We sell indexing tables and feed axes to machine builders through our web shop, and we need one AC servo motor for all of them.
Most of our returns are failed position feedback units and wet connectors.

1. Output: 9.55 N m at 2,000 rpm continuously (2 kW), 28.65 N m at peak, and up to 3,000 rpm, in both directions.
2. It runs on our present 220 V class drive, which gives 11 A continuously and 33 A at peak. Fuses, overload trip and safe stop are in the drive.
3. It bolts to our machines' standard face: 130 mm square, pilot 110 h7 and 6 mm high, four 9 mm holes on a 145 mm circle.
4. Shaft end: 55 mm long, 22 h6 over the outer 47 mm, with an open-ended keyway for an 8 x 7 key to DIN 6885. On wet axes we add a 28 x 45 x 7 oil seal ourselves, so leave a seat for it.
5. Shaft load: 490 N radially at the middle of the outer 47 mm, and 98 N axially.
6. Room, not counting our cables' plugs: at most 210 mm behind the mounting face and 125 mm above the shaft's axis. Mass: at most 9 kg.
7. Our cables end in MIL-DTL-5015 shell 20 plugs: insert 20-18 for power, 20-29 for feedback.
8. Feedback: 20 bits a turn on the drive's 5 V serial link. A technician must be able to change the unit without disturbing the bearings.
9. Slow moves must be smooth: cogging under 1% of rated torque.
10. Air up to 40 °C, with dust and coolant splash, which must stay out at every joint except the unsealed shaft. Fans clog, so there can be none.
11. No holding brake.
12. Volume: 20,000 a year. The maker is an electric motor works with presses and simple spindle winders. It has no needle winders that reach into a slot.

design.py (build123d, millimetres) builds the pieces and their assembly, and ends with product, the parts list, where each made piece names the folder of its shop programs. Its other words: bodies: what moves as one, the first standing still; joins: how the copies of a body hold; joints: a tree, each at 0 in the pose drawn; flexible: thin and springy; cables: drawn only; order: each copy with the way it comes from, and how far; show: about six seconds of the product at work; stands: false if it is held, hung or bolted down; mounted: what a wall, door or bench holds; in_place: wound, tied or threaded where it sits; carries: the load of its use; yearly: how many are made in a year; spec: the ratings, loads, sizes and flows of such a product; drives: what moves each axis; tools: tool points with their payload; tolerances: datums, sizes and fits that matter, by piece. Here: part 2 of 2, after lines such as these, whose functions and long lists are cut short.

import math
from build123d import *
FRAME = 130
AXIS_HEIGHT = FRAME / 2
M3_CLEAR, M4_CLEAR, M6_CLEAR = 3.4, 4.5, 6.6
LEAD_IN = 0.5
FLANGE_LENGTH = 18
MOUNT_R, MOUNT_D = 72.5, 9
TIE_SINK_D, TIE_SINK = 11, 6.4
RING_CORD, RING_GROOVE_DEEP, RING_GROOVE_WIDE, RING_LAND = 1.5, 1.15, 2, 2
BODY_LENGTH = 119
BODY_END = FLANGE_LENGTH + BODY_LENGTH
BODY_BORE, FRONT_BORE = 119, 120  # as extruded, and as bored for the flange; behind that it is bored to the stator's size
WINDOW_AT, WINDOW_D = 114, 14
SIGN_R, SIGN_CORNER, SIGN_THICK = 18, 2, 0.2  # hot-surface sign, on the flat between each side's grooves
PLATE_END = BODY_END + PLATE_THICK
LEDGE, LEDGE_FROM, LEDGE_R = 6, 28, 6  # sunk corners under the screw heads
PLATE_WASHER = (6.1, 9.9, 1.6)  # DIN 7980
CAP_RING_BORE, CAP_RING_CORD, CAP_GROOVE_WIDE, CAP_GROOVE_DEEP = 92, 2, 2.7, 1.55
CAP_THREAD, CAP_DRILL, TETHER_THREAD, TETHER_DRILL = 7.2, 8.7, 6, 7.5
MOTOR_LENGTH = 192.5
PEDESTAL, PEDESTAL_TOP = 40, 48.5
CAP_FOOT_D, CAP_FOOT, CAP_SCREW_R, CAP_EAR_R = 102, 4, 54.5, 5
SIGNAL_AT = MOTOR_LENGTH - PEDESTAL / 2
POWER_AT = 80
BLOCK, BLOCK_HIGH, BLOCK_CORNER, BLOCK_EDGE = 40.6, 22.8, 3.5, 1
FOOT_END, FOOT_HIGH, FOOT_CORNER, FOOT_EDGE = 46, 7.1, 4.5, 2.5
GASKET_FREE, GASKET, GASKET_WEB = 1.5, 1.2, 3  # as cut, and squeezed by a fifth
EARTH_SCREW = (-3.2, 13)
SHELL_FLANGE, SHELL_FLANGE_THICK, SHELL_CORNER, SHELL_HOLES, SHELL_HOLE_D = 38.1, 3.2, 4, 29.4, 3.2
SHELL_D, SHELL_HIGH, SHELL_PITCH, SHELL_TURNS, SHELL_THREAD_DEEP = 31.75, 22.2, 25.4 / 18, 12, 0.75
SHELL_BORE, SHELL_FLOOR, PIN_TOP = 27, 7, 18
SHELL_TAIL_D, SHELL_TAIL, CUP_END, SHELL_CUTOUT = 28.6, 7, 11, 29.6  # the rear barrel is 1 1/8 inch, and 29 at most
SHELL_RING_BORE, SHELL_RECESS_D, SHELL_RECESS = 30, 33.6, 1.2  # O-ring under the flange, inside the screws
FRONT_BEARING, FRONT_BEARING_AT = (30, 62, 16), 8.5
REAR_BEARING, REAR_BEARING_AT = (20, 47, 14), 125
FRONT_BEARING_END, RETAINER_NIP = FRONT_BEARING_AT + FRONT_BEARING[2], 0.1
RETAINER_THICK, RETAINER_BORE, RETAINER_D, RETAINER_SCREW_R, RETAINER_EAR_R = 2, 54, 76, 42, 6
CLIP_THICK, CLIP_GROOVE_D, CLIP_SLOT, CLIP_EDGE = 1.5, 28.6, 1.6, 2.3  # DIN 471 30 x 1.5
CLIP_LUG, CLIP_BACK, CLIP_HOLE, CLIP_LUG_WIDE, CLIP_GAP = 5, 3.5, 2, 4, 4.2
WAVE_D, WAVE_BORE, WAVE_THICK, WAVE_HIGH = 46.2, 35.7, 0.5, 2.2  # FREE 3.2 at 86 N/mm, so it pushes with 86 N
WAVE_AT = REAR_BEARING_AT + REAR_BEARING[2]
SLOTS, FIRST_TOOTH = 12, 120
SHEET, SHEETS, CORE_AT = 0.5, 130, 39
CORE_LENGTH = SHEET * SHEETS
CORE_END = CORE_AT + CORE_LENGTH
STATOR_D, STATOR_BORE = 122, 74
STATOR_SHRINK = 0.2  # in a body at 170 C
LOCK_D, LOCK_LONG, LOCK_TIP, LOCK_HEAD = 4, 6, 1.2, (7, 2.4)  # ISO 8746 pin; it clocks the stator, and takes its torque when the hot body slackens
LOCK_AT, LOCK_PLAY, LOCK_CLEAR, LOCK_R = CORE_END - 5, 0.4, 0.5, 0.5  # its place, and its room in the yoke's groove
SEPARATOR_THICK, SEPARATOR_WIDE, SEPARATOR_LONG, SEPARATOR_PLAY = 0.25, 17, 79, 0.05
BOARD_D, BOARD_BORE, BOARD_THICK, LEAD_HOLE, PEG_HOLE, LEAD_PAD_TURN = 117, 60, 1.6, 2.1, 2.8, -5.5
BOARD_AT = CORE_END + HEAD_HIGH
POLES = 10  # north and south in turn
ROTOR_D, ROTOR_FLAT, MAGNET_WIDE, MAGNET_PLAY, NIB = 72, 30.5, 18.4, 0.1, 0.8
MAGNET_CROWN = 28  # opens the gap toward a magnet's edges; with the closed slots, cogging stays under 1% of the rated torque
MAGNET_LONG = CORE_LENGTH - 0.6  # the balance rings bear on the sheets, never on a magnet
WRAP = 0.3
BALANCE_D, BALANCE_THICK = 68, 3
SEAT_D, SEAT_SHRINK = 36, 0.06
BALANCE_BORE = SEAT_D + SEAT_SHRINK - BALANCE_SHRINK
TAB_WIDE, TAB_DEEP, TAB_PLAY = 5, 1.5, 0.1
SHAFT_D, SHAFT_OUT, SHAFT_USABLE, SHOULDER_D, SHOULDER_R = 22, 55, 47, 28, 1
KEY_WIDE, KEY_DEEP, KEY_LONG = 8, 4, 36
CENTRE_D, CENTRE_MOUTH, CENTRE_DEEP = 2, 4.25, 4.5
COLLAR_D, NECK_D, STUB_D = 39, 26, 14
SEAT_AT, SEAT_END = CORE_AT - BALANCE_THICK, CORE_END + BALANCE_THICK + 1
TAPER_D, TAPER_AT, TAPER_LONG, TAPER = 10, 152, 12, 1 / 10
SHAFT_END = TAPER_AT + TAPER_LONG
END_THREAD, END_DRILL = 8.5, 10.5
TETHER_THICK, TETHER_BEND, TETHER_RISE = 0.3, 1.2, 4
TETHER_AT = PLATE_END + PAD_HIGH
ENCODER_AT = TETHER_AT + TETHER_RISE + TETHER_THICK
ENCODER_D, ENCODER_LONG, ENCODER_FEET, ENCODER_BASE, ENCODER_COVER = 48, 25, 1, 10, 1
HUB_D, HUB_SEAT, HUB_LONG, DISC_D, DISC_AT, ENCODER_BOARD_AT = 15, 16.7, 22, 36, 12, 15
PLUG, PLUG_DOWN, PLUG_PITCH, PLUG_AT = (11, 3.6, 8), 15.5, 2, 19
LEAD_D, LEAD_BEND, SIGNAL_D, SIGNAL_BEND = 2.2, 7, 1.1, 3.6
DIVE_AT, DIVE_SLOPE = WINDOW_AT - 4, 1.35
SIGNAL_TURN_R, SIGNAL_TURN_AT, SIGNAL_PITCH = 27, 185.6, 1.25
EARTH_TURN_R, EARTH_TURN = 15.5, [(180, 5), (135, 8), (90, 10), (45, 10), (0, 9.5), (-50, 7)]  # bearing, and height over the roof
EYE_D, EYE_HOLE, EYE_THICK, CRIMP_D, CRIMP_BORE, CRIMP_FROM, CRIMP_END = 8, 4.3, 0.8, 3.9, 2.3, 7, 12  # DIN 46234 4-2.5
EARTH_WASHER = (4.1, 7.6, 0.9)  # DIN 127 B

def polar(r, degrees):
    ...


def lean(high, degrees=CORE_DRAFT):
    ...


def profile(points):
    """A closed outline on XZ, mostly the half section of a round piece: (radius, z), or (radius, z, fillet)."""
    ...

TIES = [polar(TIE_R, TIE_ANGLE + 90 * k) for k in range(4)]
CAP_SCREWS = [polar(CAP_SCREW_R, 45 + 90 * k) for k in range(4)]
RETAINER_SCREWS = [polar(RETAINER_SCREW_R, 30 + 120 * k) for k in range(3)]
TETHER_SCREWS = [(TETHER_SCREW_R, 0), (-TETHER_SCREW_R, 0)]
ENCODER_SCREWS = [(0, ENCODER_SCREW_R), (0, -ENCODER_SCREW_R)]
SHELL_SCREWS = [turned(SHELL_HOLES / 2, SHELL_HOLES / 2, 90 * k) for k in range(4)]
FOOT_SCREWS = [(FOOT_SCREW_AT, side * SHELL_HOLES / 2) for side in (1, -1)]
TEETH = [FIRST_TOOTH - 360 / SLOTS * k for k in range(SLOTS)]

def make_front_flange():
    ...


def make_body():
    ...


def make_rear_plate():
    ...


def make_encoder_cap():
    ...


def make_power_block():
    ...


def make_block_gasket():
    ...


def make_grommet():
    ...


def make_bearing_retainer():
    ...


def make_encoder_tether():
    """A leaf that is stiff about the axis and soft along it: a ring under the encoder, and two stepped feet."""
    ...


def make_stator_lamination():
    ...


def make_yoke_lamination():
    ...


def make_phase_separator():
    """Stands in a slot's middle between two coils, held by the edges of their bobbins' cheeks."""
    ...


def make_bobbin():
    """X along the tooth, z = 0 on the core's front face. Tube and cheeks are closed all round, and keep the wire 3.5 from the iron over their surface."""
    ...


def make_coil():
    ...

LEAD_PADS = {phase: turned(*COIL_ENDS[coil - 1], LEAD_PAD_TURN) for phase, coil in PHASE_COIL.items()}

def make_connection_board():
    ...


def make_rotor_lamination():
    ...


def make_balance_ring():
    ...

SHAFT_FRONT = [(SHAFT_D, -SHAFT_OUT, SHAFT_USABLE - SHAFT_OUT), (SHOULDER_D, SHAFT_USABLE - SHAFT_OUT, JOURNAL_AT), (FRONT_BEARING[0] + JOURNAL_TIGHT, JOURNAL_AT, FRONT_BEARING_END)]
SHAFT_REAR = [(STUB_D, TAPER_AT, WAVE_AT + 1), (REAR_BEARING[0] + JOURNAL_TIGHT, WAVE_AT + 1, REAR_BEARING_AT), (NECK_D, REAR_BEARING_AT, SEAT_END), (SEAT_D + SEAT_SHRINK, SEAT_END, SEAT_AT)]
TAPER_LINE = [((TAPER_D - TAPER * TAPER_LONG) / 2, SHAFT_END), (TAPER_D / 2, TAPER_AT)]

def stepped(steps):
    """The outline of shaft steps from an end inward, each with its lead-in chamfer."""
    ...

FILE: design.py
def make_shaft():
    centre = (CENTRE_MOUTH - CENTRE_D) / 2 / math.tan(math.radians(30))
    with BuildPart() as shaft:
        revolve(profile([
            (0, CENTRE_DEEP - SHAFT_OUT), (CENTRE_D / 2, CENTRE_DEEP - SHAFT_OUT), (CENTRE_D / 2, centre - SHAFT_OUT), (CENTRE_MOUTH / 2, -SHAFT_OUT),
            *stepped(SHAFT_FRONT), (COLLAR_D / 2, FRONT_BEARING_END), (COLLAR_D / 2, SEAT_AT), *stepped(SHAFT_REAR)[::-1], *TAPER_LINE[::-1], (0, SHAFT_END),
        ]), Axis.Z)
        fillet(shaft.edges().filter_by(GeomType.CIRCLE).filter_by(lambda edge: abs(edge.radius - SHAFT_D / 2) < 0.01).sort_by(Axis.Z)[-1], SHOULDER_R)
        with BuildSketch(Plane.XY.offset(FRONT_BEARING_AT - CLIP_SLOT)):
            Circle(COLLAR_D / 2)
            Circle(CLIP_GROOVE_D / 2, mode=Mode.SUBTRACT)
        extrude(amount=CLIP_SLOT, mode=Mode.SUBTRACT)
        with BuildSketch(Plane(origin=(KEY_DEEP - SHAFT_D / 2, 0, -SHAFT_OUT), x_dir=(0, 0, 1), z_dir=(-1, 0, 0))):
            SlotOverall(2 * KEY_LONG, KEY_WIDE)
        extrude(amount=KEY_DEEP + 1, mode=Mode.SUBTRACT)
        with BuildSketch(Plane(origin=(TAB_DEEP + TAB_PLAY - SEAT_D / 2, 0, SEAT_END), x_dir=(0, 0, 1), z_dir=(-1, 0, 0))):  # for the rotor sheets' tabs
            SlotCenterToCenter(2 * (SEAT_END - CORE_AT), TAB_WIDE)
        extrude(amount=TAB_DEEP + 1, mode=Mode.SUBTRACT)
        with Locations((0, 0, SHAFT_END)):
            CounterSinkHole(4 / 2, 5 / 2, END_THREAD, counter_sink_angle=60)
            Hole(3.3 / 2, END_DRILL)
    return shaft.part


# ---------------------------------------------------------------- bought parts

# Contacts of inserts 20-18 and 20-29 as (x, y, diameter), spaced evenly on circles
POWER_PINS = {name: (*polar(8.5, 67.5 + 45 * k), 2.4 if name in "BF" else 1.6) for k, name in enumerate("ABCDEFGH")} | {"I": (0, 0, 2.4)}
SIGNAL_PINS = {name: (*polar(9, 180 + 360 / 11 * (k + 0.5)), 1.6) for k, name in enumerate("ABCDEFGHJKL")} | {name: (*polar(4.6, 72 * (k - 2)), 1.6) for k, name in enumerate("NPRSM")} | {"T": (0, 0, 1.6)}


def receptacle(pins):
    r = SHELL_D / 2
    thread = [point for k in range(SHELL_TURNS, 0, -1) for z in [SHELL_HIGH - 0.3 - k * SHELL_PITCH]
              for point in ((r - SHELL_THREAD_DEEP, z), (r - SHELL_THREAD_DEEP, z + 0.25), (r, z + 0.7), (r, z + 0.95))]
    with BuildPart() as shell:
        with BuildSketch():
            RectangleRounded(SHELL_FLANGE, SHELL_FLANGE, SHELL_CORNER)
            with Locations(*SHELL_SCREWS):
                Circle(SHELL_HOLE_D / 2, mode=Mode.SUBTRACT)
        extrude(amount=SHELL_FLANGE_THICK)
        revolve(profile([
            (0, -SHELL_TAIL), (SHELL_TAIL_D / 2, -SHELL_TAIL), (SHELL_TAIL_D / 2, 1), (r, 1), (r, thread[0][1] - 0.45), *thread,
            (r - SHELL_THREAD_DEEP, SHELL_HIGH), (SHELL_BORE / 2, SHELL_HIGH), (SHELL_BORE / 2, SHELL_FLOOR), (0, SHELL_FLOOR),
        ]), Axis.Z)
        with Locations((-SHELL_BORE / 2, 0, SHELL_FLOOR)):  # polarising key
            Box(2, 2.2, PIN_TOP - SHELL_FLOOR + 3, align=(Align.CENTER, Align.CENTER, Align.MIN))
        for x, y, d in pins.values():  # pins above, solder cups below
            with Locations((x, y, 0)):
                Cylinder(d / 2, PIN_TOP, align=(Align.CENTER, Align.CENTER, Align.MIN))
                Cylinder(d / 2 + 0.6, CUP_END, align=(Align.CENTER, Align.CENTER, Align.MAX))
    return shell.part


def make_power_receptacle():
    return receptacle(POWER_PINS)


def make_encoder_receptacle():
    return receptacle(SIGNAL_PINS)


def socket_screw(d, length):
    """ISO 4762."""
    head, key = {4: (7, 3), 6: (10, 5)}[d]
    with BuildPart() as screw:
        revolve(profile([(0, -length), (0.38 * d, -length), (d / 2, 0.12 * d - length), (d / 2, 0), (head / 2, 0), (head / 2, 0.9 * d), (0.45 * head, d), (0, d)]), Axis.Z)
        with BuildSketch(Plane.XY.offset(d)):
            RegularPolygon(key / 2, 6, major_radius=False)
        extrude(amount=-0.55 * d, mode=Mode.SUBTRACT)
    return screw.part


def pan_screw(d, length):
    """ISO 7045."""
    head, high = {3: (5.6, 2.4), 4: (8, 3.1)}[d]
    with BuildPart() as screw:
        revolve(profile([(0, -length), (0.38 * d, -length), (d / 2, 0.12 * d - length), (d / 2, 0), (head / 2, 0), (head / 2, high), (0, high)]), Axis.Z)
        fillet(screw.edges().group_by(Axis.Z)[-1], high / 2)
        for z, long in ((0.35 * high, 0.3 * d), (high, d)):
            with BuildSketch(Plane.XY.offset(z)):
                Rectangle(long, 0.2 * d)
                Rectangle(0.2 * d, long)
        loft(mode=Mode.SUBTRACT)
    return screw.part


def make_stator_pin():
    r, (head, high) = LOCK_D / 2, LOCK_HEAD
    with BuildPart() as pin:
        with BuildSketch(Plane.XZ):
            with BuildLine():
                TangentArc((0, high), (head / 2, 0), tangent=(1, 0))
                Polyline((head / 2, 0), (r, 0), (r, LOCK_TIP - LOCK_LONG), (r - LEAD_IN, -LOCK_LONG), (0, -LOCK_LONG), (0, high))
            make_face()
        revolve(axis=Axis.Z)
    return pin.part


def spring_washer(bore, outside, thick):
    """Pressed flat."""
    with BuildPart() as washer:
        with BuildSketch():
            Circle(outside / 2)
            Circle(bore / 2, mode=Mode.SUBTRACT)
            Rectangle(outside, 0.6, align=(Align.MIN, Align.CENTER), mode=Mode.SUBTRACT)
        extrude(amount=thick)
    return washer.part


def ring(bore, outside, wide, edge=0.0):
    with BuildPart() as part:
        with BuildSketch():
            Circle(outside / 2)
            Circle(bore / 2, mode=Mode.SUBTRACT)
        extrude(amount=wide)
        if edge:
            chamfer(part.edges().filter_by(GeomType.CIRCLE), edge)
    return part.part


def inner_ring(bore, outside, wide):
    return ring(bore, bore + 0.32 * (outside - bore), wide, 0.3)


def outer_ring(bore, outside, wide):
    lip, rim, r = (bore + 0.34 * (outside - bore)) / 2, (bore + 0.7 * (outside - bore)) / 2, outside / 2
    with BuildPart() as part:
        revolve(profile([(lip, 0.4), (rim, 0.4), (rim, 0), (r - 0.5, 0), (r, 0.5), (r, wide - 0.5), (r - 0.5, wide), (rim, wide), (rim, wide - 0.4), (lip, wide - 0.4)]), Axis.Z)
    return part.part


def o_ring(bore, cord):
    with BuildPart() as part:
        Torus((bore + cord) / 2, cord / 2)
    return part.part


def make_circlip():
    inner, across = CLIP_GROOVE_D / 2, (CLIP_GAP + CLIP_LUG_WIDE) / 2
    down = math.sqrt((inner + CLIP_LUG - CLIP_HOLE) ** 2 - across**2)
    with BuildPart() as clip:
        with BuildSketch() as flat:
            with Locations((0, 0.2 * CLIP_BACK)):
                Circle(inner + 0.8 * CLIP_BACK)
            with Locations((-across, -0.6 * inner), (across, -0.6 * inner)):
                Rectangle(CLIP_LUG_WIDE, inner + CLIP_LUG, align=(Align.CENTER, Align.MAX))
            Circle(inner + CLIP_LUG, mode=Mode.INTERSECT)
            Circle(inner, mode=Mode.SUBTRACT)
            Rectangle(CLIP_GAP, inner + 2 * CLIP_LUG, align=(Align.CENTER, Align.MAX), mode=Mode.SUBTRACT)
            fillet(flat.vertices(), 0.15 * CLIP_BACK)
            with Locations((-across, -down), (across, -down)):
                Circle(CLIP_HOLE / 2, mode=Mode.SUBTRACT)
        extrude(amount=CLIP_THICK)
    return clip.part


def make_wave_washer():
    wave = (WAVE_HIGH - WAVE_THICK) / 2
    rims = [Edge.make_spline([(*polar(d / 2, a), wave + wave * math.cos(math.radians(3 * a))) for a in range(0, 360, 10)], periodic=True) for d in (WAVE_BORE, WAVE_D)]
    with BuildPart() as washer:
        extrude(Face.make_surface_from_curves(*rims), amount=WAVE_THICK, dir=(0, 0, 1))
    return washer.part


def make_magnet():
    with BuildPart() as magnet:
        with BuildSketch():
            with Locations((ROTOR_FLAT, 0)):
                Rectangle(ROTOR_D, MAGNET_WIDE, align=(Align.MIN, Align.CENTER))
            with Locations((ROTOR_D / 2 - MAGNET_CROWN, 0)):
                Circle(MAGNET_CROWN, mode=Mode.INTERSECT)
        extrude(amount=MAGNET_LONG)
    return magnet.part


def make_magnet_wrap():
    """Lies on each crown and runs straight across to the next."""
    with BuildPart() as wrap:
        for r, mode in ((MAGNET_CROWN + WRAP, Mode.ADD), (MAGNET_CROWN, Mode.SUBTRACT)):
            with BuildSketch():
                RegularPolygon(ROTOR_D / 2 - MAGNET_CROWN, POLES)
                offset(amount=r)
            extrude(amount=MAGNET_LONG, mode=mode)
    return wrap.part


def make_earth_lug():
    with BuildPart() as lug:
        with BuildSketch():
            Circle(EYE_D / 2)
            Rectangle(EYE_D / 2, EYE_D, align=(Align.MIN, Align.CENTER))
            Circle(EYE_HOLE / 2, mode=Mode.SUBTRACT)
        extrude(amount=EYE_THICK)
        for x, wide, high, r in ((EYE_D / 2, EYE_D, EYE_THICK, 0.3), (CRIMP_FROM, CRIMP_D, CRIMP_D, CRIMP_D / 2 - 0.02)):
            with BuildSketch(Plane.YZ.offset(x)):
                RectangleRounded(wide, high, r, align=(Align.CENTER, Align.MIN))
        loft()
        with BuildSketch(Plane.YZ.offset(CRIMP_FROM)):
            with Locations((0, CRIMP_D / 2)):
                Circle(CRIMP_D / 2)
                Circle(CRIMP_BORE / 2, mode=Mode.SUBTRACT)
        extrude(amount=CRIMP_END - CRIMP_FROM)
    return lug.part


def make_heat_sign():
    """Stands upright, with its glued back at y = 0 and its face to -Y."""
    with BuildPart() as sign:
        with BuildSketch(Plane.XZ) as outline:
            Polygon(*[polar(SIGN_R, 90 + 120 * k) for k in range(3)], align=None)
            fillet(outline.vertices(), SIGN_CORNER)
        extrude(amount=SIGN_THICK)
    return sign.part


# The encoder's five parts share one origin: the face of its feet, on the tether.
def make_encoder_base():
    with BuildPart() as base:
        with BuildSketch(Plane.XY.offset(ENCODER_FEET)):
            Circle(ENCODER_D / 2)
            Circle(HUB_D / 2 + 0.05, mode=Mode.SUBTRACT)
        extrude(amount=ENCODER_BASE - ENCODER_FEET)
        with Locations(*ENCODER_SCREWS):
            Cylinder(3, ENCODER_FEET, align=(Align.CENTER, Align.CENTER, Align.MIN))
            Cylinder(3 / 2, 2 * TETHER_DRILL, mode=Mode.SUBTRACT)
        with BuildSketch(Plane.XY.offset(ENCODER_BASE)):  # posts of the board
            with PolarLocations(DISC_D / 2 + 2.5, 3, 90):
                Circle(1.8)
        extrude(amount=ENCODER_BOARD_AT - ENCODER_BASE)
    return base.part


def make_encoder_hub():
    """The 1 : 10 taper that mates with the shaft, the seat of the centre screw, and the code disc."""
    mouth, floor = TAPER_AT + 1 - ENCODER_AT, SHAFT_END + 1 - ENCODER_AT
    with BuildPart() as hub:
        revolve(profile([
            ((TAPER_D - TAPER) / 2, mouth), (HUB_D / 2, mouth), (HUB_D / 2, DISC_AT), (DISC_D / 2, DISC_AT), (DISC_D / 2, DISC_AT + 1), (HUB_D / 2, DISC_AT + 1),
            (HUB_D / 2, HUB_LONG), (4, HUB_LONG), (4, HUB_SEAT), (M4_CLEAR / 2, HUB_SEAT), (M4_CLEAR / 2, floor), ((TAPER_D - TAPER * (TAPER_LONG + 1)) / 2, floor),
        ]), Axis.Z)
    return hub.part


def make_encoder_board():
    top = ENCODER_BOARD_AT + BOARD_THICK
    with BuildPart() as board:
        with BuildSketch(Plane.XY.offset(ENCODER_BOARD_AT)):
            Circle(ENCODER_D / 2 - ENCODER_COVER - 0.3)
            Circle(HUB_D / 2 + 1, mode=Mode.SUBTRACT)
        extrude(amount=BOARD_THICK)
        with BuildSketch(Plane.XY.offset(top)):  # signal processor, line driver and memory
            for spot, size in (((0, 15), (8, 8)), ((15, 2), (4, 10)), ((-15, 2), (4, 5))):
                with Locations(spot):
                    Rectangle(*size)
        extrude(amount=1.6)
        with Locations((0, -PLUG_DOWN, top)):  # socket
            Box(PLUG[0] + 2, PLUG[1] + 2, ENCODER_LONG - ENCODER_COVER - top, align=(Align.CENTER, Align.CENTER, Align.MIN))
        extrude(plug_outline(PLUG_AT), amount=PLUG[2], mode=Mode.SUBTRACT)
    return board.part


def make_encoder_cover():
    with BuildPart() as cover:
        with BuildSketch(Plane.XY.offset(ENCODER_BASE)):
            Circle(ENCODER_D / 2)
        extrude(amount=ENCODER_LONG - ENCODER_BASE)
        chamfer(cover.edges().group_by(Axis.Z)[-1], LEAD_IN)
        with BuildSketch(Plane.XY.offset(ENCODER_BASE)):
            Circle(ENCODER_D / 2 - ENCODER_COVER)
        extrude(amount=ENCODER_LONG - ENCODER_BASE - ENCODER_COVER, mode=Mode.SUBTRACT)
        with BuildSketch(Plane.XY.offset(ENCODER_BASE)):
            Circle(HUB_D / 3)
            with Locations((0, -PLUG_DOWN)):
                Rectangle(PLUG[0] + 1, PLUG[1] + 1.6)
        extrude(amount=ENCODER_LONG, mode=Mode.SUBTRACT)
    return cover.part


def plug_outline(z):
    with BuildSketch(Plane.XY.offset(z)) as outline:
        with Locations((0, -PLUG_DOWN)):
            Rectangle(*PLUG[:2])
        with Locations((0, PLUG[1] / 2 - PLUG_DOWN)):  # key
            Rectangle(3, 1)
    return outline.sketch


def make_encoder_plug():
    with BuildPart() as plug:
        extrude(plug_outline(PLUG_AT), amount=PLUG[2])
    return plug.part


# ---------------------------------------------------------------- assembly

ON_AXIS = Location(Plane((0, 0, AXIS_HEIGHT), x_dir=(0, 1, 0), z_dir=(1, 0, 0)))
BLOCK_AT = FRAME + GASKET
POWER_SEAT, SIGNAL_SEAT_HIGH = BLOCK_AT + BLOCK_HIGH, AXIS_HEIGHT + PEDESTAL_TOP
SUNK = (GASKET_FREE - GASKET) / 2  # the gasket is drawn as cut, pressed into both of its faces
FLANGE_RING_BORE, RING_BORE = FRONT_BORE - 2 * RING_CORD, STATOR_D - 2 * RING_CORD
MAGNET_AT = CORE_AT + (CORE_LENGTH - MAGNET_LONG) / 2


def at(along, x=0.0, y=0.0, turn=0.0, back=False):
    """A place on or beside the axis; back turns a piece to face the shaft end."""
    return ON_AXIS * Pos(x, y, along) * Rot(0, 0, turn) * Rot(180 if back else 0, 0, 0)


if __name__ == "__main__":
    stator_sheet, yoke_sheet, rotor_sheet = make_stator_lamination(), make_yoke_lamination(), make_rotor_lamination()
    bobbin, coil, separator, magnet = make_bobbin(), make_coil(), make_phase_separator(), make_magnet()
    balance_ring, washer, shell_ring = make_balance_ring(), spring_washer(*PLATE_WASHER), o_ring(SHELL_RING_BORE, RING_CORD)
    flange_screw, plate_screw, cap_screw, retainer_screw = socket_screw(6, 25), socket_screw(6, 20), socket_screw(4, 10), pan_screw(4, 10)
    power_screw, duct_screw, signal_screw, tether_screw = pan_screw(3, 32), pan_screw(3, 14), pan_screw(3, 8), pan_screw(3, 5)
    heat_sign = make_heat_sign()
    assembly = Compound(children=[
        at(FLANGE_LENGTH) * make_body(),  # Body-1
        at(0) * make_front_flange(),  # Front flange-1
        at(BODY_END) * make_rear_plate(),  # Rear plate-1
        at(PLATE_END) * make_encoder_cap(),  # Encoder cap-1
        *[at(TIE_SINK, x, y, back=True) * flange_screw for x, y in TIES],  # Flange screw
        *[at(BODY_END + LEDGE, x, y) * washer for x, y in TIES],  # Spring washer
        *[at(BODY_END + LEDGE + PLATE_WASHER[2], x, y) * plate_screw for x, y in TIES],  # Plate screw
        *[at(PLATE_END + CAP_FOOT, x, y) * cap_screw for x, y in CAP_SCREWS],  # Cap screw
        at(FLANGE_LENGTH + RING_LAND + RING_GROOVE_WIDE / 2) * o_ring(FLANGE_RING_BORE, RING_CORD),  # Flange O-ring-1
        at(BODY_END - RING_LAND - RING_GROOVE_WIDE / 2) * o_ring(RING_BORE, RING_CORD),  # Body O-ring-1
        at(PLATE_END - CAP_GROOVE_DEEP / 2) * o_ring(CAP_RING_BORE, CAP_RING_CORD),  # Cap O-ring-1
        *[at(CORE_AT + k * SHEET, turn=FIRST_TOOTH) * stator_sheet for k in range(SHEETS)],  # Stator lamination
        *[at(CORE_AT + k * SHEET, turn=FIRST_TOOTH) * yoke_sheet for k in range(SHEETS)],  # Yoke lamination
        *[at(CORE_AT, turn=tooth + 180 / SLOTS) * separator for tooth in TEETH],  # Phase separator
        *[at(CORE_AT, turn=tooth) * bobbin for tooth in TEETH],  # Bobbin
        *[at(CORE_AT, turn=tooth) * coil for tooth in TEETH],  # Coil
        at(BOARD_AT) * make_connection_board(),  # Connection board-1
        at(0) * make_shaft(),  # Shaft-1
        *[at(CORE_AT + k * SHEET) * rotor_sheet for k in range(SHEETS)],  # Rotor lamination
        *[at(along) * balance_ring for along in (SEAT_AT, CORE_END)],  # Balance ring
        *[at(MAGNET_AT, turn=360 / POLES * k) * magnet for k in range(POLES)],  # Magnet
        at(MAGNET_AT) * make_magnet_wrap(),  # Magnet wrap-1
        at(FRONT_BEARING_AT) * inner_ring(*FRONT_BEARING),  # Front bearing inner ring-1
        at(FRONT_BEARING_AT) * outer_ring(*FRONT_BEARING),  # Front bearing outer ring-1
        at(REAR_BEARING_AT) * inner_ring(*REAR_BEARING),  # Rear bearing inner ring-1
        at(REAR_BEARING_AT) * outer_ring(*REAR_BEARING),  # Rear bearing outer ring-1
        at(FRONT_BEARING_AT - CLIP_THICK) * make_circlip(),  # Circlip-1
        at(FRONT_BEARING_END) * make_bearing_retainer(),  # Bearing retainer-1
        *[at(FRONT_BEARING_END + RETAINER_THICK, x, y) * retainer_screw for x, y in RETAINER_SCREWS],  # Retainer screw
        at(WAVE_AT) * make_wave_washer(),  # Wave washer-1
        at(TETHER_AT) * make_encoder_tether(),  # Encoder tether-1
        *[at(TETHER_AT + TETHER_RISE, x, y, back=True) * tether_screw for x, y in ENCODER_SCREWS],  # Tether screw
        *[at(TETHER_AT + TETHER_THICK, x, y) * tether_screw for x, y in TETHER_SCREWS],  # Tether screw
        at(ENCODER_AT) * make_encoder_base(),  # Encoder base-1
        at(ENCODER_AT) * make_encoder_hub(),  # Encoder hub-1
        at(ENCODER_AT) * make_encoder_board(),  # Encoder board-1
        at(ENCODER_AT) * make_encoder_cover(),  # Encoder cover-1
        at(ENCODER_AT) * make_encoder_plug(),  # Encoder plug-1
        at(ENCODER_AT + HUB_SEAT) * socket_screw(4, 12),  # Centre screw-1
        Pos(LOCK_AT, 0, FRAME) * make_stator_pin(),  # Stator pin-1
        Pos(WINDOW_AT, 0, FRAME) * make_grommet(),  # Grommet-1
        Pos(POWER_AT + EARTH_SCREW[0], EARTH_SCREW[1], FRAME) * Rot(0, 0, -90) * make_earth_lug(),  # Earth lug-1
        Pos(POWER_AT + EARTH_SCREW[0], EARTH_SCREW[1], FRAME + EYE_THICK) * spring_washer(*EARTH_WASHER),  # Earth washer-1
        Pos(POWER_AT + EARTH_SCREW[0], EARTH_SCREW[1], FRAME + EYE_THICK + EARTH_WASHER[2]) * pan_screw(4, 6),  # Earth screw-1
        Pos(POWER_AT, 0, FRAME - SUNK) * make_block_gasket(),  # Block gasket-1
        Pos(POWER_AT, 0, BLOCK_AT) * make_power_block(),  # Power block-1
        *[Pos(POWER_AT + x, y, BLOCK_AT + FOOT_HIGH) * duct_screw for x, y in FOOT_SCREWS],  # Duct screw
        Pos(POWER_AT, 0, POWER_SEAT - SHELL_RECESS / 2) * shell_ring,  # Receptacle O-ring-1
        Pos(POWER_AT, 0, POWER_SEAT) * make_power_receptacle(),  # Power receptacle-1
        *[Pos(POWER_AT + x, y, POWER_SEAT + SHELL_FLANGE_THICK) * power_screw for x, y in SHELL_SCREWS],  # Power screw
        Pos(SIGNAL_AT, 0, SIGNAL_SEAT_HIGH - SHELL_RECESS / 2) * shell_ring,  # Receptacle O-ring-2
        Pos(SIGNAL_AT, 0, SIGNAL_SEAT_HIGH) * make_encoder_receptacle(),  # Encoder receptacle-1
        *[Pos(SIGNAL_AT + x, y, SIGNAL_SEAT_HIGH + SHELL_FLANGE_THICK) * signal_screw for x, y in SHELL_SCREWS],  # Signal screw
        *[Pos(FLANGE_LENGTH + BODY_LENGTH / 2, 0, AXIS_HEIGHT) * Rot(0, 0, turn) * Pos(0, -FRAME / 2, 0) * heat_sign for turn in (0, 180)],  # Heat sign
    ])


# ---------------------------------------------------------------- leads


def cable(d, finish, radius, corners):
    points = [Vector(c) for c in corners]
    through = [(points[0], points[1] - points[0])]
    for before, corner, after in zip(points, points[1:], points[2:]):
        come, go = (corner - before).normalized(), (after - corner).normalized()
        short = lean(radius, come.get_angle(go) / 2)
        through += [(corner - come * short, come), (corner + go * short, go)]
    through.append((points[-1], points[-1] - points[-2]))
    return {"d": d, "finish": finish, "through": [["housing", list(p), list(way.normalized())] for p, way in through]}


def phase_lead(phase, pin, finish, lane, behind, swing):
    """From its solder cup along the duct, down through the grommet, and in a service loop behind the board to its pad."""
    x, y, _ = POWER_PINS[pin]
    run, (pad_y, pad_z) = FRAME + 5, LEAD_PADS[phase]
    return cable(LEAD_D, finish, LEAD_BEND, [
        (POWER_AT + x, y, POWER_SEAT - CUP_END), (POWER_AT + x, y, run), *([(POWER_AT + BLOCK / 2, lane, run)] if lane else []), (DIVE_AT, lane, run),
        (behind, lane, run - (behind - DIVE_AT) * DIVE_SLOPE), *[(behind, y, AXIS_HEIGHT + z) for y, z in (polar(*spot) for spot in swing)],
        (behind, pad_y, AXIS_HEIGHT + pad_z), (BOARD_AT + BOARD_THICK, pad_y, AXIS_HEIGHT + pad_z),
    ])


def earth_lead():
    """One turn round the inside of the block, so that the receptacle can be lifted out for soldering."""
    x, y, _ = POWER_PINS["E"]
    cup, low = POWER_SEAT - CUP_END, FRAME + CRIMP_D / 2
    turn = [(POWER_AT + dx, dy, FRAME + high) for degrees, high in EARTH_TURN for dx, dy in [polar(EARTH_TURN_R, degrees)]]
    return cable(LEAD_D, "green plastic", LEAD_BEND, [
        (POWER_AT + x, y, cup), (POWER_AT + x, y, cup - LEAD_BEND - 1), *turn,
        (POWER_AT + EARTH_SCREW[0], 1 - EARTH_TURN_R, low), (POWER_AT + EARTH_SCREW[0], EARTH_SCREW[1] - CRIMP_END, low),
    ])


def signal_lead(pin, finish, way):
    """From its solder cup over the encoder, half a turn round behind it, and into the plug; with that slack the cap is held off to reach the plug."""
    x, y, _ = SIGNAL_PINS[pin]
    r, behind, low = SIGNAL_TURN_R, SIGNAL_TURN_AT - way * SIGNAL_PITCH, AXIS_HEIGHT - PLUG_DOWN
    turn = [(behind, dy, AXIS_HEIGHT + dz) for degrees in range(60, -61, -30) for dy, dz in [polar(r, degrees)]]
    return cable(SIGNAL_D, finish, SIGNAL_BEND, [
        (SIGNAL_AT + x, y, SIGNAL_SEAT_HIGH - CUP_END), (SIGNAL_AT + x, y, AXIS_HEIGHT + r), (behind, y, AXIS_HEIGHT + r), *turn,
        (behind, way * PLUG_PITCH, AXIS_HEIGHT - r), (behind, way * PLUG_PITCH, low), (ENCODER_AT + PLUG_AT + PLUG[2], way * PLUG_PITCH, low),
    ])


# ---------------------------------------------------------------- product


def copies(name, count, first=1):
    return [f"{name}-{k}" for k in range(first, first + count)]


def put(names, way, travel):
    return {"put": [names] if isinstance(names, str) else names, "from": way, "travel": travel}


def stacked(sheets):
    return [{"put": sheets[:1]}, *[put(sheet, REAR, 2) for sheet in sheets[1:]]]


def held(d, z, size):
    return {"features": [{"at": [d / 2, 0, z], "size": size}]}


def thread(d, pitch, start, end, male=False):
    return {"male": male, "d": d, "pitch": pitch, "from": list(start), "to": list(end)}


FRONT, REAR, ABOVE = [-1, 0, 0], [1, 0, 0], [0, 0, 1]
STATOR_SHEETS, YOKE_SHEETS, ROTOR_SHEETS = (copies(f"{stack} lamination", SHEETS) for stack in ("Stator", "Yoke", "Rotor"))
COILS, BOBBINS, SEPARATORS, MAGNETS = copies("Coil", SLOTS), copies("Bobbin", SLOTS), copies("Phase separator", SLOTS), copies("Magnet", POLES)
ENCODER = "serial optical encoder, 20 bit, 48 across, hollow 1:10 taper hub, 5 V 0.75 W"
BEARING_6206 = "deep groove ball bearing 6206-2RS, 30 x 62 x 16"
DRIVE_VOLTS, PEAK_AMPS = 220, 33
RATED_TORQUE, PEAK_TORQUE, TOP_RPM, RADIAL_LOAD, AXIAL_LOAD = 9.55, 28.65, 3000, 490, 98
YOKE_BAND, ROTOR_BAND = 0.055, 0.035  # each way, on the stamped diameters of the two cores' fits

product = {
    "name": "AC servo motor, 130 mm frame, 2 kW",
    "yearly": 20000,
    "pieces": {
        "Front flange": {"folder": "front_flange", "material": "aluminium A380", "finish": "aluminium"},
        "Body": {"folder": "body", "material": "aluminium 6063-T6", "finish": "black paint"},
        "Rear plate": {"folder": "rear_plate", "material": "aluminium A380", "finish": "black paint"},
        "Encoder cap": {"folder": "encoder_cap", "material": "aluminium A380", "finish": "black paint"},
        "Power block": {"folder": "power_block", "material": "aluminium A380", "finish": "black paint"},
        "Shaft": {"folder": "shaft", "material": "steel C45", "finish": "bright steel"},
        "Stator lamination": {"folder": "stator_lamination", "material": "electrical steel M400-50A", "finish": "steel"},
        "Yoke lamination": {"folder": "yoke_lamination", "material": "electrical steel M400-50A", "finish": "steel"},
        "Rotor lamination": {"folder": "rotor_lamination", "material": "electrical steel M400-50A", "finish": "steel"},
        "Bobbin": {"folder": "bobbin", "material": "PBT-GF30 V0", "finish": "#e6dcbc plastic"},
        "Coil": {"folder": "coil", "material": "copper", "finish": "copper", "flexible": True},  # 4.4 m of soft wire while it is wound, stiff once varnished
        "Connection board": {"folder": "connection_board", "material": "FR4", "finish": "green plastic"},
        "Balance ring": {"folder": "balance_ring", "material": "brass C260", "finish": "brass"},
        "Bearing retainer": {"folder": "bearing_retainer", "material": "steel DC01", "finish": "zinc steel"},
        "Encoder tether": {"folder": "encoder_tether", "material": "stainless spring steel 301", "finish": "stainless steel", "flexible": True},
        "Block gasket": {"folder": "block_gasket", "material": "rubber NBR", "finish": "black rubber"},
        "Grommet": {"folder": "grommet", "material": "rubber NBR", "finish": "black rubber"},
        "Phase separator": {"bought": f"aramid insulating paper, class F, {SEPARATOR_THICK} x {SEPARATOR_WIDE} from the roll", "material": "aramid paper", "finish": "#efe8d2 plastic", "grams": 0.3, "flexible": True},
        "Magnet": {"bought": f"loaf magnet NdFeB N42SH, {MAGNET_LONG:g} x {MAGNET_WIDE} x {ROTOR_D / 2 - ROTOR_FLAT}, crown R{MAGNET_CROWN}, nickel plated", "material": "neodymium", "finish": "nickel", "grams": 44},
        "Magnet wrap": {"bought": "resin-impregnated glass banding tape, 0.3 thick", "material": "glass tape", "finish": "#d8cf9a plastic", "grams": 8.7},
        "Front bearing inner ring": {"bought": BEARING_6206, "material": "bearing steel 100Cr6", "finish": "bright steel", "grams": 60},
        "Front bearing outer ring": {"bought": BEARING_6206, "material": "bearing steel 100Cr6", "finish": "bright steel", "grams": 140},

        "Rear bearing inner ring": {"bought": "BEARING 6204", "grams": 32},  # the sealed 2RS kind
        "Rear bearing outer ring": {"bought": "BEARING 6204", "grams": 74},  # floats in its bore; the wave washer presses it against its own balls
        "Circlip": {"bought": "shaft circlip DIN 471 30 x 1.5, groove 28.6 x 1.6", "material": "spring steel", "finish": "blackened spring steel", "grams": 3.2},
        "Stator pin": {"bought": f"grooved pin {LOCK_D} x {LOCK_LONG}, round head, steel, ISO 8746", "material": "mild steel", "finish": "zinc steel", "grams": 1},
        "Wave washer": {"bought": "wave spring washer for a 47 bore, 46.2 x 35.7 x 0.5, 3 waves, 3.2 high", "material": "spring steel", "finish": "bright steel", "grams": 2.7, "flexible": True},
        "Encoder base": {"bought": ENCODER, "material": "aluminium", "finish": "aluminium", "grams": 50, "threads": [thread(3, 0.5, (x, y, 0), (x, y, TETHER_DRILL)) for x, y in ENCODER_SCREWS]},
        "Encoder hub": {"bought": ENCODER, "material": "stainless steel", "finish": "stainless steel", "grams": 22},
        "Encoder board": {"bought": ENCODER, "material": "FR4", "finish": "green plastic", "grams": 7},
        "Encoder cover": {"bought": ENCODER, "material": "PBT-GF30", "finish": "dark grey plastic", "grams": 6},
        "Encoder plug": {"bought": "keyed crimp plug, 5 ways, 2 mm pitch, 2 A", "material": "PA6", "finish": "white plastic", "grams": 0.4},
        "Power receptacle": {"bought": "box receptacle MS3102A20-18P, 9 pins, 500 V, 23 A", "material": "aluminium", "finish": "#1f2321 paint", "grams": 42},
        "Encoder receptacle": {"bought": "box receptacle MS3102A20-29P, 17 pins, 13 A", "material": "aluminium", "finish": "#1f2321 paint", "grams": 44},
        "Earth lug": {"bought": "bare ring terminal DIN 46234 4-2.5", "material": "copper, tinned", "finish": "tin", "grams": 1.2},
        "Heat sign": {"bought": "hot-surface sign ISO 7010 W017, printed aluminium label, 31 a side, glue for 150 C", "material": "aluminium", "finish": "#f2b800 paint", "grams": 0.2},
        "Flange O-ring": {"bought": f"ORING {FLANGE_RING_BORE:g}x{RING_CORD}", "material": "rubber NBR"},
        "Body O-ring": {"bought": f"ORING {RING_BORE:g}x{RING_CORD}", "material": "rubber NBR"},
        "Cap O-ring": {"bought": f"ORING {CAP_RING_BORE}x{CAP_RING_CORD}", "material": "rubber NBR"},
        "Receptacle O-ring": {"bought": f"ORING {SHELL_RING_BORE}x{RING_CORD}", "material": "rubber NBR"},
        "Earth washer": {"bought": "spring lock washer M4, DIN 127 B, 4.1 x 7.6 x 0.9", "material": "spring steel", "finish": "zinc steel", "grams": 0.2},
        "Spring washer": {"bought": "spring lock washer DIN 7980 for M6", "material": "spring steel", "finish": "blackened steel", "grams": 0.6},
        # The plate and earth screws have spring washers; all others come with a patch that locks and seals the thread (DIN 267-27).
        "Flange screw": {"bought": "ISO4762 M6x25", "finish": "blackened steel"},
        "Plate screw": {"bought": "ISO4762 M6x20", "finish": "blackened steel"},
        "Cap screw": {"bought": "ISO4762 M4x10", "finish": "blackened steel"},
        "Centre screw": {"bought": "ISO4762 M4x12"},
        "Retainer screw": {"bought": "ISO7045 M4x10"},
        "Earth screw": {"bought": "ISO7045 M4x6"},
        "Tether screw": {"bought": "ISO7045 M3x5"},
        "Power screw": {"bought": "ISO7045 M3x32", "finish": "blackened steel"},  # 4.8 in the body, and 0.6 short of the yoke
        "Duct screw": {"bought": "ISO7045 M3x14", "finish": "blackened steel"},
        "Signal screw": {"bought": "ISO7045 M3x8", "finish": "blackened steel"},
    },
    "tolerances": {  # the fits that grip by their interference
        "Body": held(STATOR_D, CORE_AT + CORE_LENGTH / 2 - FLANGE_LENGTH, "H7"),
        "Yoke lamination": held(STATOR_D + STATOR_SHRINK, SHEET / 2, [-YOKE_BAND, YOKE_BAND]),
        "Rotor lamination": held(SEAT_D, SHEET / 2, [-ROTOR_BAND, ROTOR_BAND]),
        "Balance ring": held(BALANCE_BORE, BALANCE_THICK / 2, "H7"),
    },
    "bodies": {
        "housing": ["Body-1"],
        "rotor": ["Shaft-1", *ROTOR_SHEETS, *MAGNETS, "Magnet wrap-1", *copies("Balance ring", 2), "Front bearing inner ring-1", "Rear bearing inner ring-1", "Circlip-1", "Encoder hub-1", "Centre screw-1"],
    },
    "joins": [
        *[[sheet, "Body-1", "press"] for sheet in YOKE_SHEETS],  # shrink fit
        *[[star, yoke, "press"] for star, yoke in zip(STATOR_SHEETS, YOKE_SHEETS)],
        *[[a, b, "glue"] for stack in (STATOR_SHEETS, YOKE_SHEETS, ROTOR_SHEETS) for a, b in zip(stack, stack[1:])],  # the sheets' bonding varnish
        # The finished stator is varnished under vacuum, which bonds these and fills the gaps between wire, bobbin and tooth.
        *[[bobbin, STATOR_SHEETS[-1], "glue"] for bobbin in BOBBINS],
        *[[part, bobbin, "glue"] for parts in (COILS, SEPARATORS) for part, bobbin in zip(parts, BOBBINS)],
        *[["Connection board-1", bobbin, "glue"] for bobbin in BOBBINS],
        *[[coil, "Connection board-1", "solder"] for coil in COILS],
        *[[part, "Shaft-1", "press"] for part in (*ROTOR_SHEETS, *copies("Balance ring", 2), "Front bearing inner ring-1", "Rear bearing inner ring-1")],
        *[[magnet, ROTOR_SHEETS[SHEETS // 2], "glue"] for magnet in MAGNETS],  # each is glued to all the sheets
        *[["Magnet wrap-1", magnet, "glue"] for magnet in MAGNETS],
        ["Circlip-1", "Shaft-1", "snap"],
        ["Stator pin-1", "Body-1", "press"],
        ["Grommet-1", "Body-1", "press"],
        *[[sign, "Body-1", "glue"] for sign in copies("Heat sign", 2)],
        ["Encoder plug-1", "Encoder board-1", "press"],  # its contacts and a friction latch hold it
    ],
    "joints": [{"name": "shaft", "type": "hinge", "on": "housing", "moves": "rotor", "at": [0, 0, AXIS_HEIGHT], "axis": FRONT}],
    # 100 turns a phase link 0.095 Wb: 35.3 V a phase per 1000 rpm. With the magnets at 80 C, 9.55 N m take 10.0 A and 28.65 N m 30.7 A.
    # A phase has 0.17 ohm, and the wire carries 6.2 A/mm2 at 11 A. At 3000 rpm the lines stand at 183 V.
    "drives": [{"joint": "shaft", "by": ["Coil-1", "Magnet-1"], "rated": RATED_TORQUE, "peak": PEAK_TORQUE, "speed": TOP_RPM * 6, "brake": False}],
    "tools": [{"on": "Shaft-1", "at": [SHAFT_USABLE / 2 - SHAFT_OUT, 0, AXIS_HEIGHT], "payload_kg": 50}],
    # Supply: a separate 220 V class servo drive, which also holds the fuses, the overload trip, the contactor, the safe-torque-off input and the stop button.
    # Motor rail: three phases, to 200 V, 11 A rated and 33 A peak, on pins F (U), I (V) and B (W) of the power receptacle;
    #   1.5 mm2 FEP leads to the connection board, which puts four coils of each phase in series and closes the star.
    # Earth: pin E to the lug on the body's bare roof. Pins G and H are for a brake, which this version doesn't have.
    # Encoder rail: 5 V, 0.15 A from the drive on pins S (+) and R (0 V); data pair on A and B, shield on L; to the encoder's plug.
    "cables": [
        phase_lead("U", "F", "red plastic", -2.6, 124, [(38, 120)]),
        phase_lead("V", "I", "white plastic", 0, 127.5, [(37, 55)]),
        phase_lead("W", "B", "black plastic", 2.6, 124, [(46, 55), (37, 20)]),
        earth_lead(),
        *[signal_lead(pin, f"{colour} plastic", k - 2) for k, (pin, colour) in enumerate((("B", "white"), ("A", "blue"), ("R", "black"), ("L", "grey"), ("S", "red")))],
    ],
    "order": [
        *[{"group": f"coil {k}", "steps": [{"put": [bobbin]}, {"put": [coil], "in_place": "wound"}]} for k, (bobbin, coil) in enumerate(zip(BOBBINS, COILS), 1)],
        {"group": "yoke", "steps": stacked(YOKE_SHEETS)},
        {"group": "stator", "steps": [
            *stacked(STATOR_SHEETS),
            *[put(f"@coil {k}", [0, *polar(1, tooth)], 25) for k, tooth in enumerate(TEETH, 1)],
            put(SEPARATORS, FRONT, 85),
            put("@yoke", FRONT, 80),
            put("Connection board-1", REAR, 10),
        ]},
        {"group": "rotor core", "steps": [
            *stacked(ROTOR_SHEETS),
            *[put(magnet, [0, *polar(1, 360 / POLES * k)], 10) for k, magnet in enumerate(MAGNETS)],
            {"put": ["Magnet wrap-1"], "in_place": "wound"},
        ]},
        {"group": "rotor and flange", "steps": [  # the retainer is screwed down in the open, before the core goes on; the rotor is magnetised and balanced last
            {"put": ["Shaft-1"]},
            put(["Front bearing inner ring-1", "Front bearing outer ring-1"], FRONT, 85),
            put("Circlip-1", FRONT, 70),
            put("Front flange-1", FRONT, 85),
            put("Bearing retainer-1", REAR, 145),
            put(copies("Retainer screw", 3), REAR, 20),
            put("Flange O-ring-1", REAR, 150),
            put("Balance ring-1", REAR, 135),
            put("@rotor core", REAR, 130),
            put("Balance ring-2", REAR, 65),
            put(["Rear bearing inner ring-1", "Rear bearing outer ring-1"], REAR, 45),
        ]},
        {"group": "rear end", "steps": [{"put": ["Rear plate-1"]}, put("Body O-ring-1", FRONT, 15), put("Wave washer-1", FRONT, 32)]},
        {"group": "encoder", "steps": [
            {"put": ["Encoder base-1", "Encoder hub-1", "Encoder board-1", "Encoder cover-1"]},
            put("Encoder tether-1", FRONT, 8),
            put(copies("Tether screw", 2), FRONT, 12),
        ]},
        {"group": "cap", "steps": [
            {"put": ["Encoder cap-1"]},
            put("Receptacle O-ring-2", ABOVE, 5),
            put("Encoder receptacle-1", ABOVE, 15),
            put(copies("Signal screw", 4), ABOVE, 30),
        ]},
        {"put": ["Body-1"]},
        put("Stator pin-1", ABOVE, 10),
        put("@stator", REAR, 110),
        put("Grommet-1", ABOVE, 10),
        put("Earth lug-1", ABOVE, 10),
        put("Earth washer-1", ABOVE, 10),
        put("Earth screw-1", ABOVE, 12),
        put("Block gasket-1", ABOVE, 10),
        put("Power block-1", ABOVE, 10),
        put(copies("Duct screw", 2), ABOVE, 20),
        put("Receptacle O-ring-1", ABOVE, 5),
        put("Power receptacle-1", ABOVE, 15),
        put(copies("Power screw", 4), ABOVE, 52),
        put("@rotor and flange", FRONT, 150),
        put(copies("Flange screw", 4), FRONT, 40),
        put("@rear end", REAR, 55),
        put(copies("Spring washer", 4), REAR, 10),
        put(copies("Plate screw", 4), REAR, 30),
        put("@encoder", REAR, 20),
        put("Centre screw-1", REAR, 25),
        put(copies("Tether screw", 2, 3), REAR, 35),
        put("Cap O-ring-1", REAR, 40),
        put("Encoder plug-1", REAR, 10),
        put("@cap", REAR, 40),
        put(copies("Cap screw", 4), REAR, 55),
        *[put(sign, [0, side, 0], 10) for sign, side in zip(copies("Heat sign", 2), (-1, 1))],
    ],
    "show": [
        {"move": {"shaft": -90}, "seconds": 0.6},
        {"move": {"shaft": 0}, "seconds": 0.6},
        {"move": {"shaft": 90}, "seconds": 0.6},
        {"move": {"shaft": 1080}, "seconds": 2.2},
        {"move": {"shaft": 0}, "seconds": 2},
    ],
    "stands": False,
    "mounted": ["Front flange-1"],
    "carries": [{"on": ["Shaft-1"], "newtons": RADIAL_LOAD}],
    "spec": {
        "size": [SHAFT_OUT + MOTOR_LENGTH, FRAME + 2 * SIGN_THICK, 176],
        "grams": 8300,
        "mates": [["Front flange-1", f"PCD {2 * MOUNT_R:g}"]],
        "volts": DRIVE_VOLTS,  # the class of the drive that feeds it; its fuses and overload trip are in that drive
        "watts": 2000,
        "loads": [{"on": "Shaft-1", "newtons": AXIAL_LOAD, "way": REAR, "at": [-SHAFT_OUT, 0, AXIS_HEIGHT]}, {"joint": "shaft", "newton_metres": PEAK_TORQUE}],
    },
}
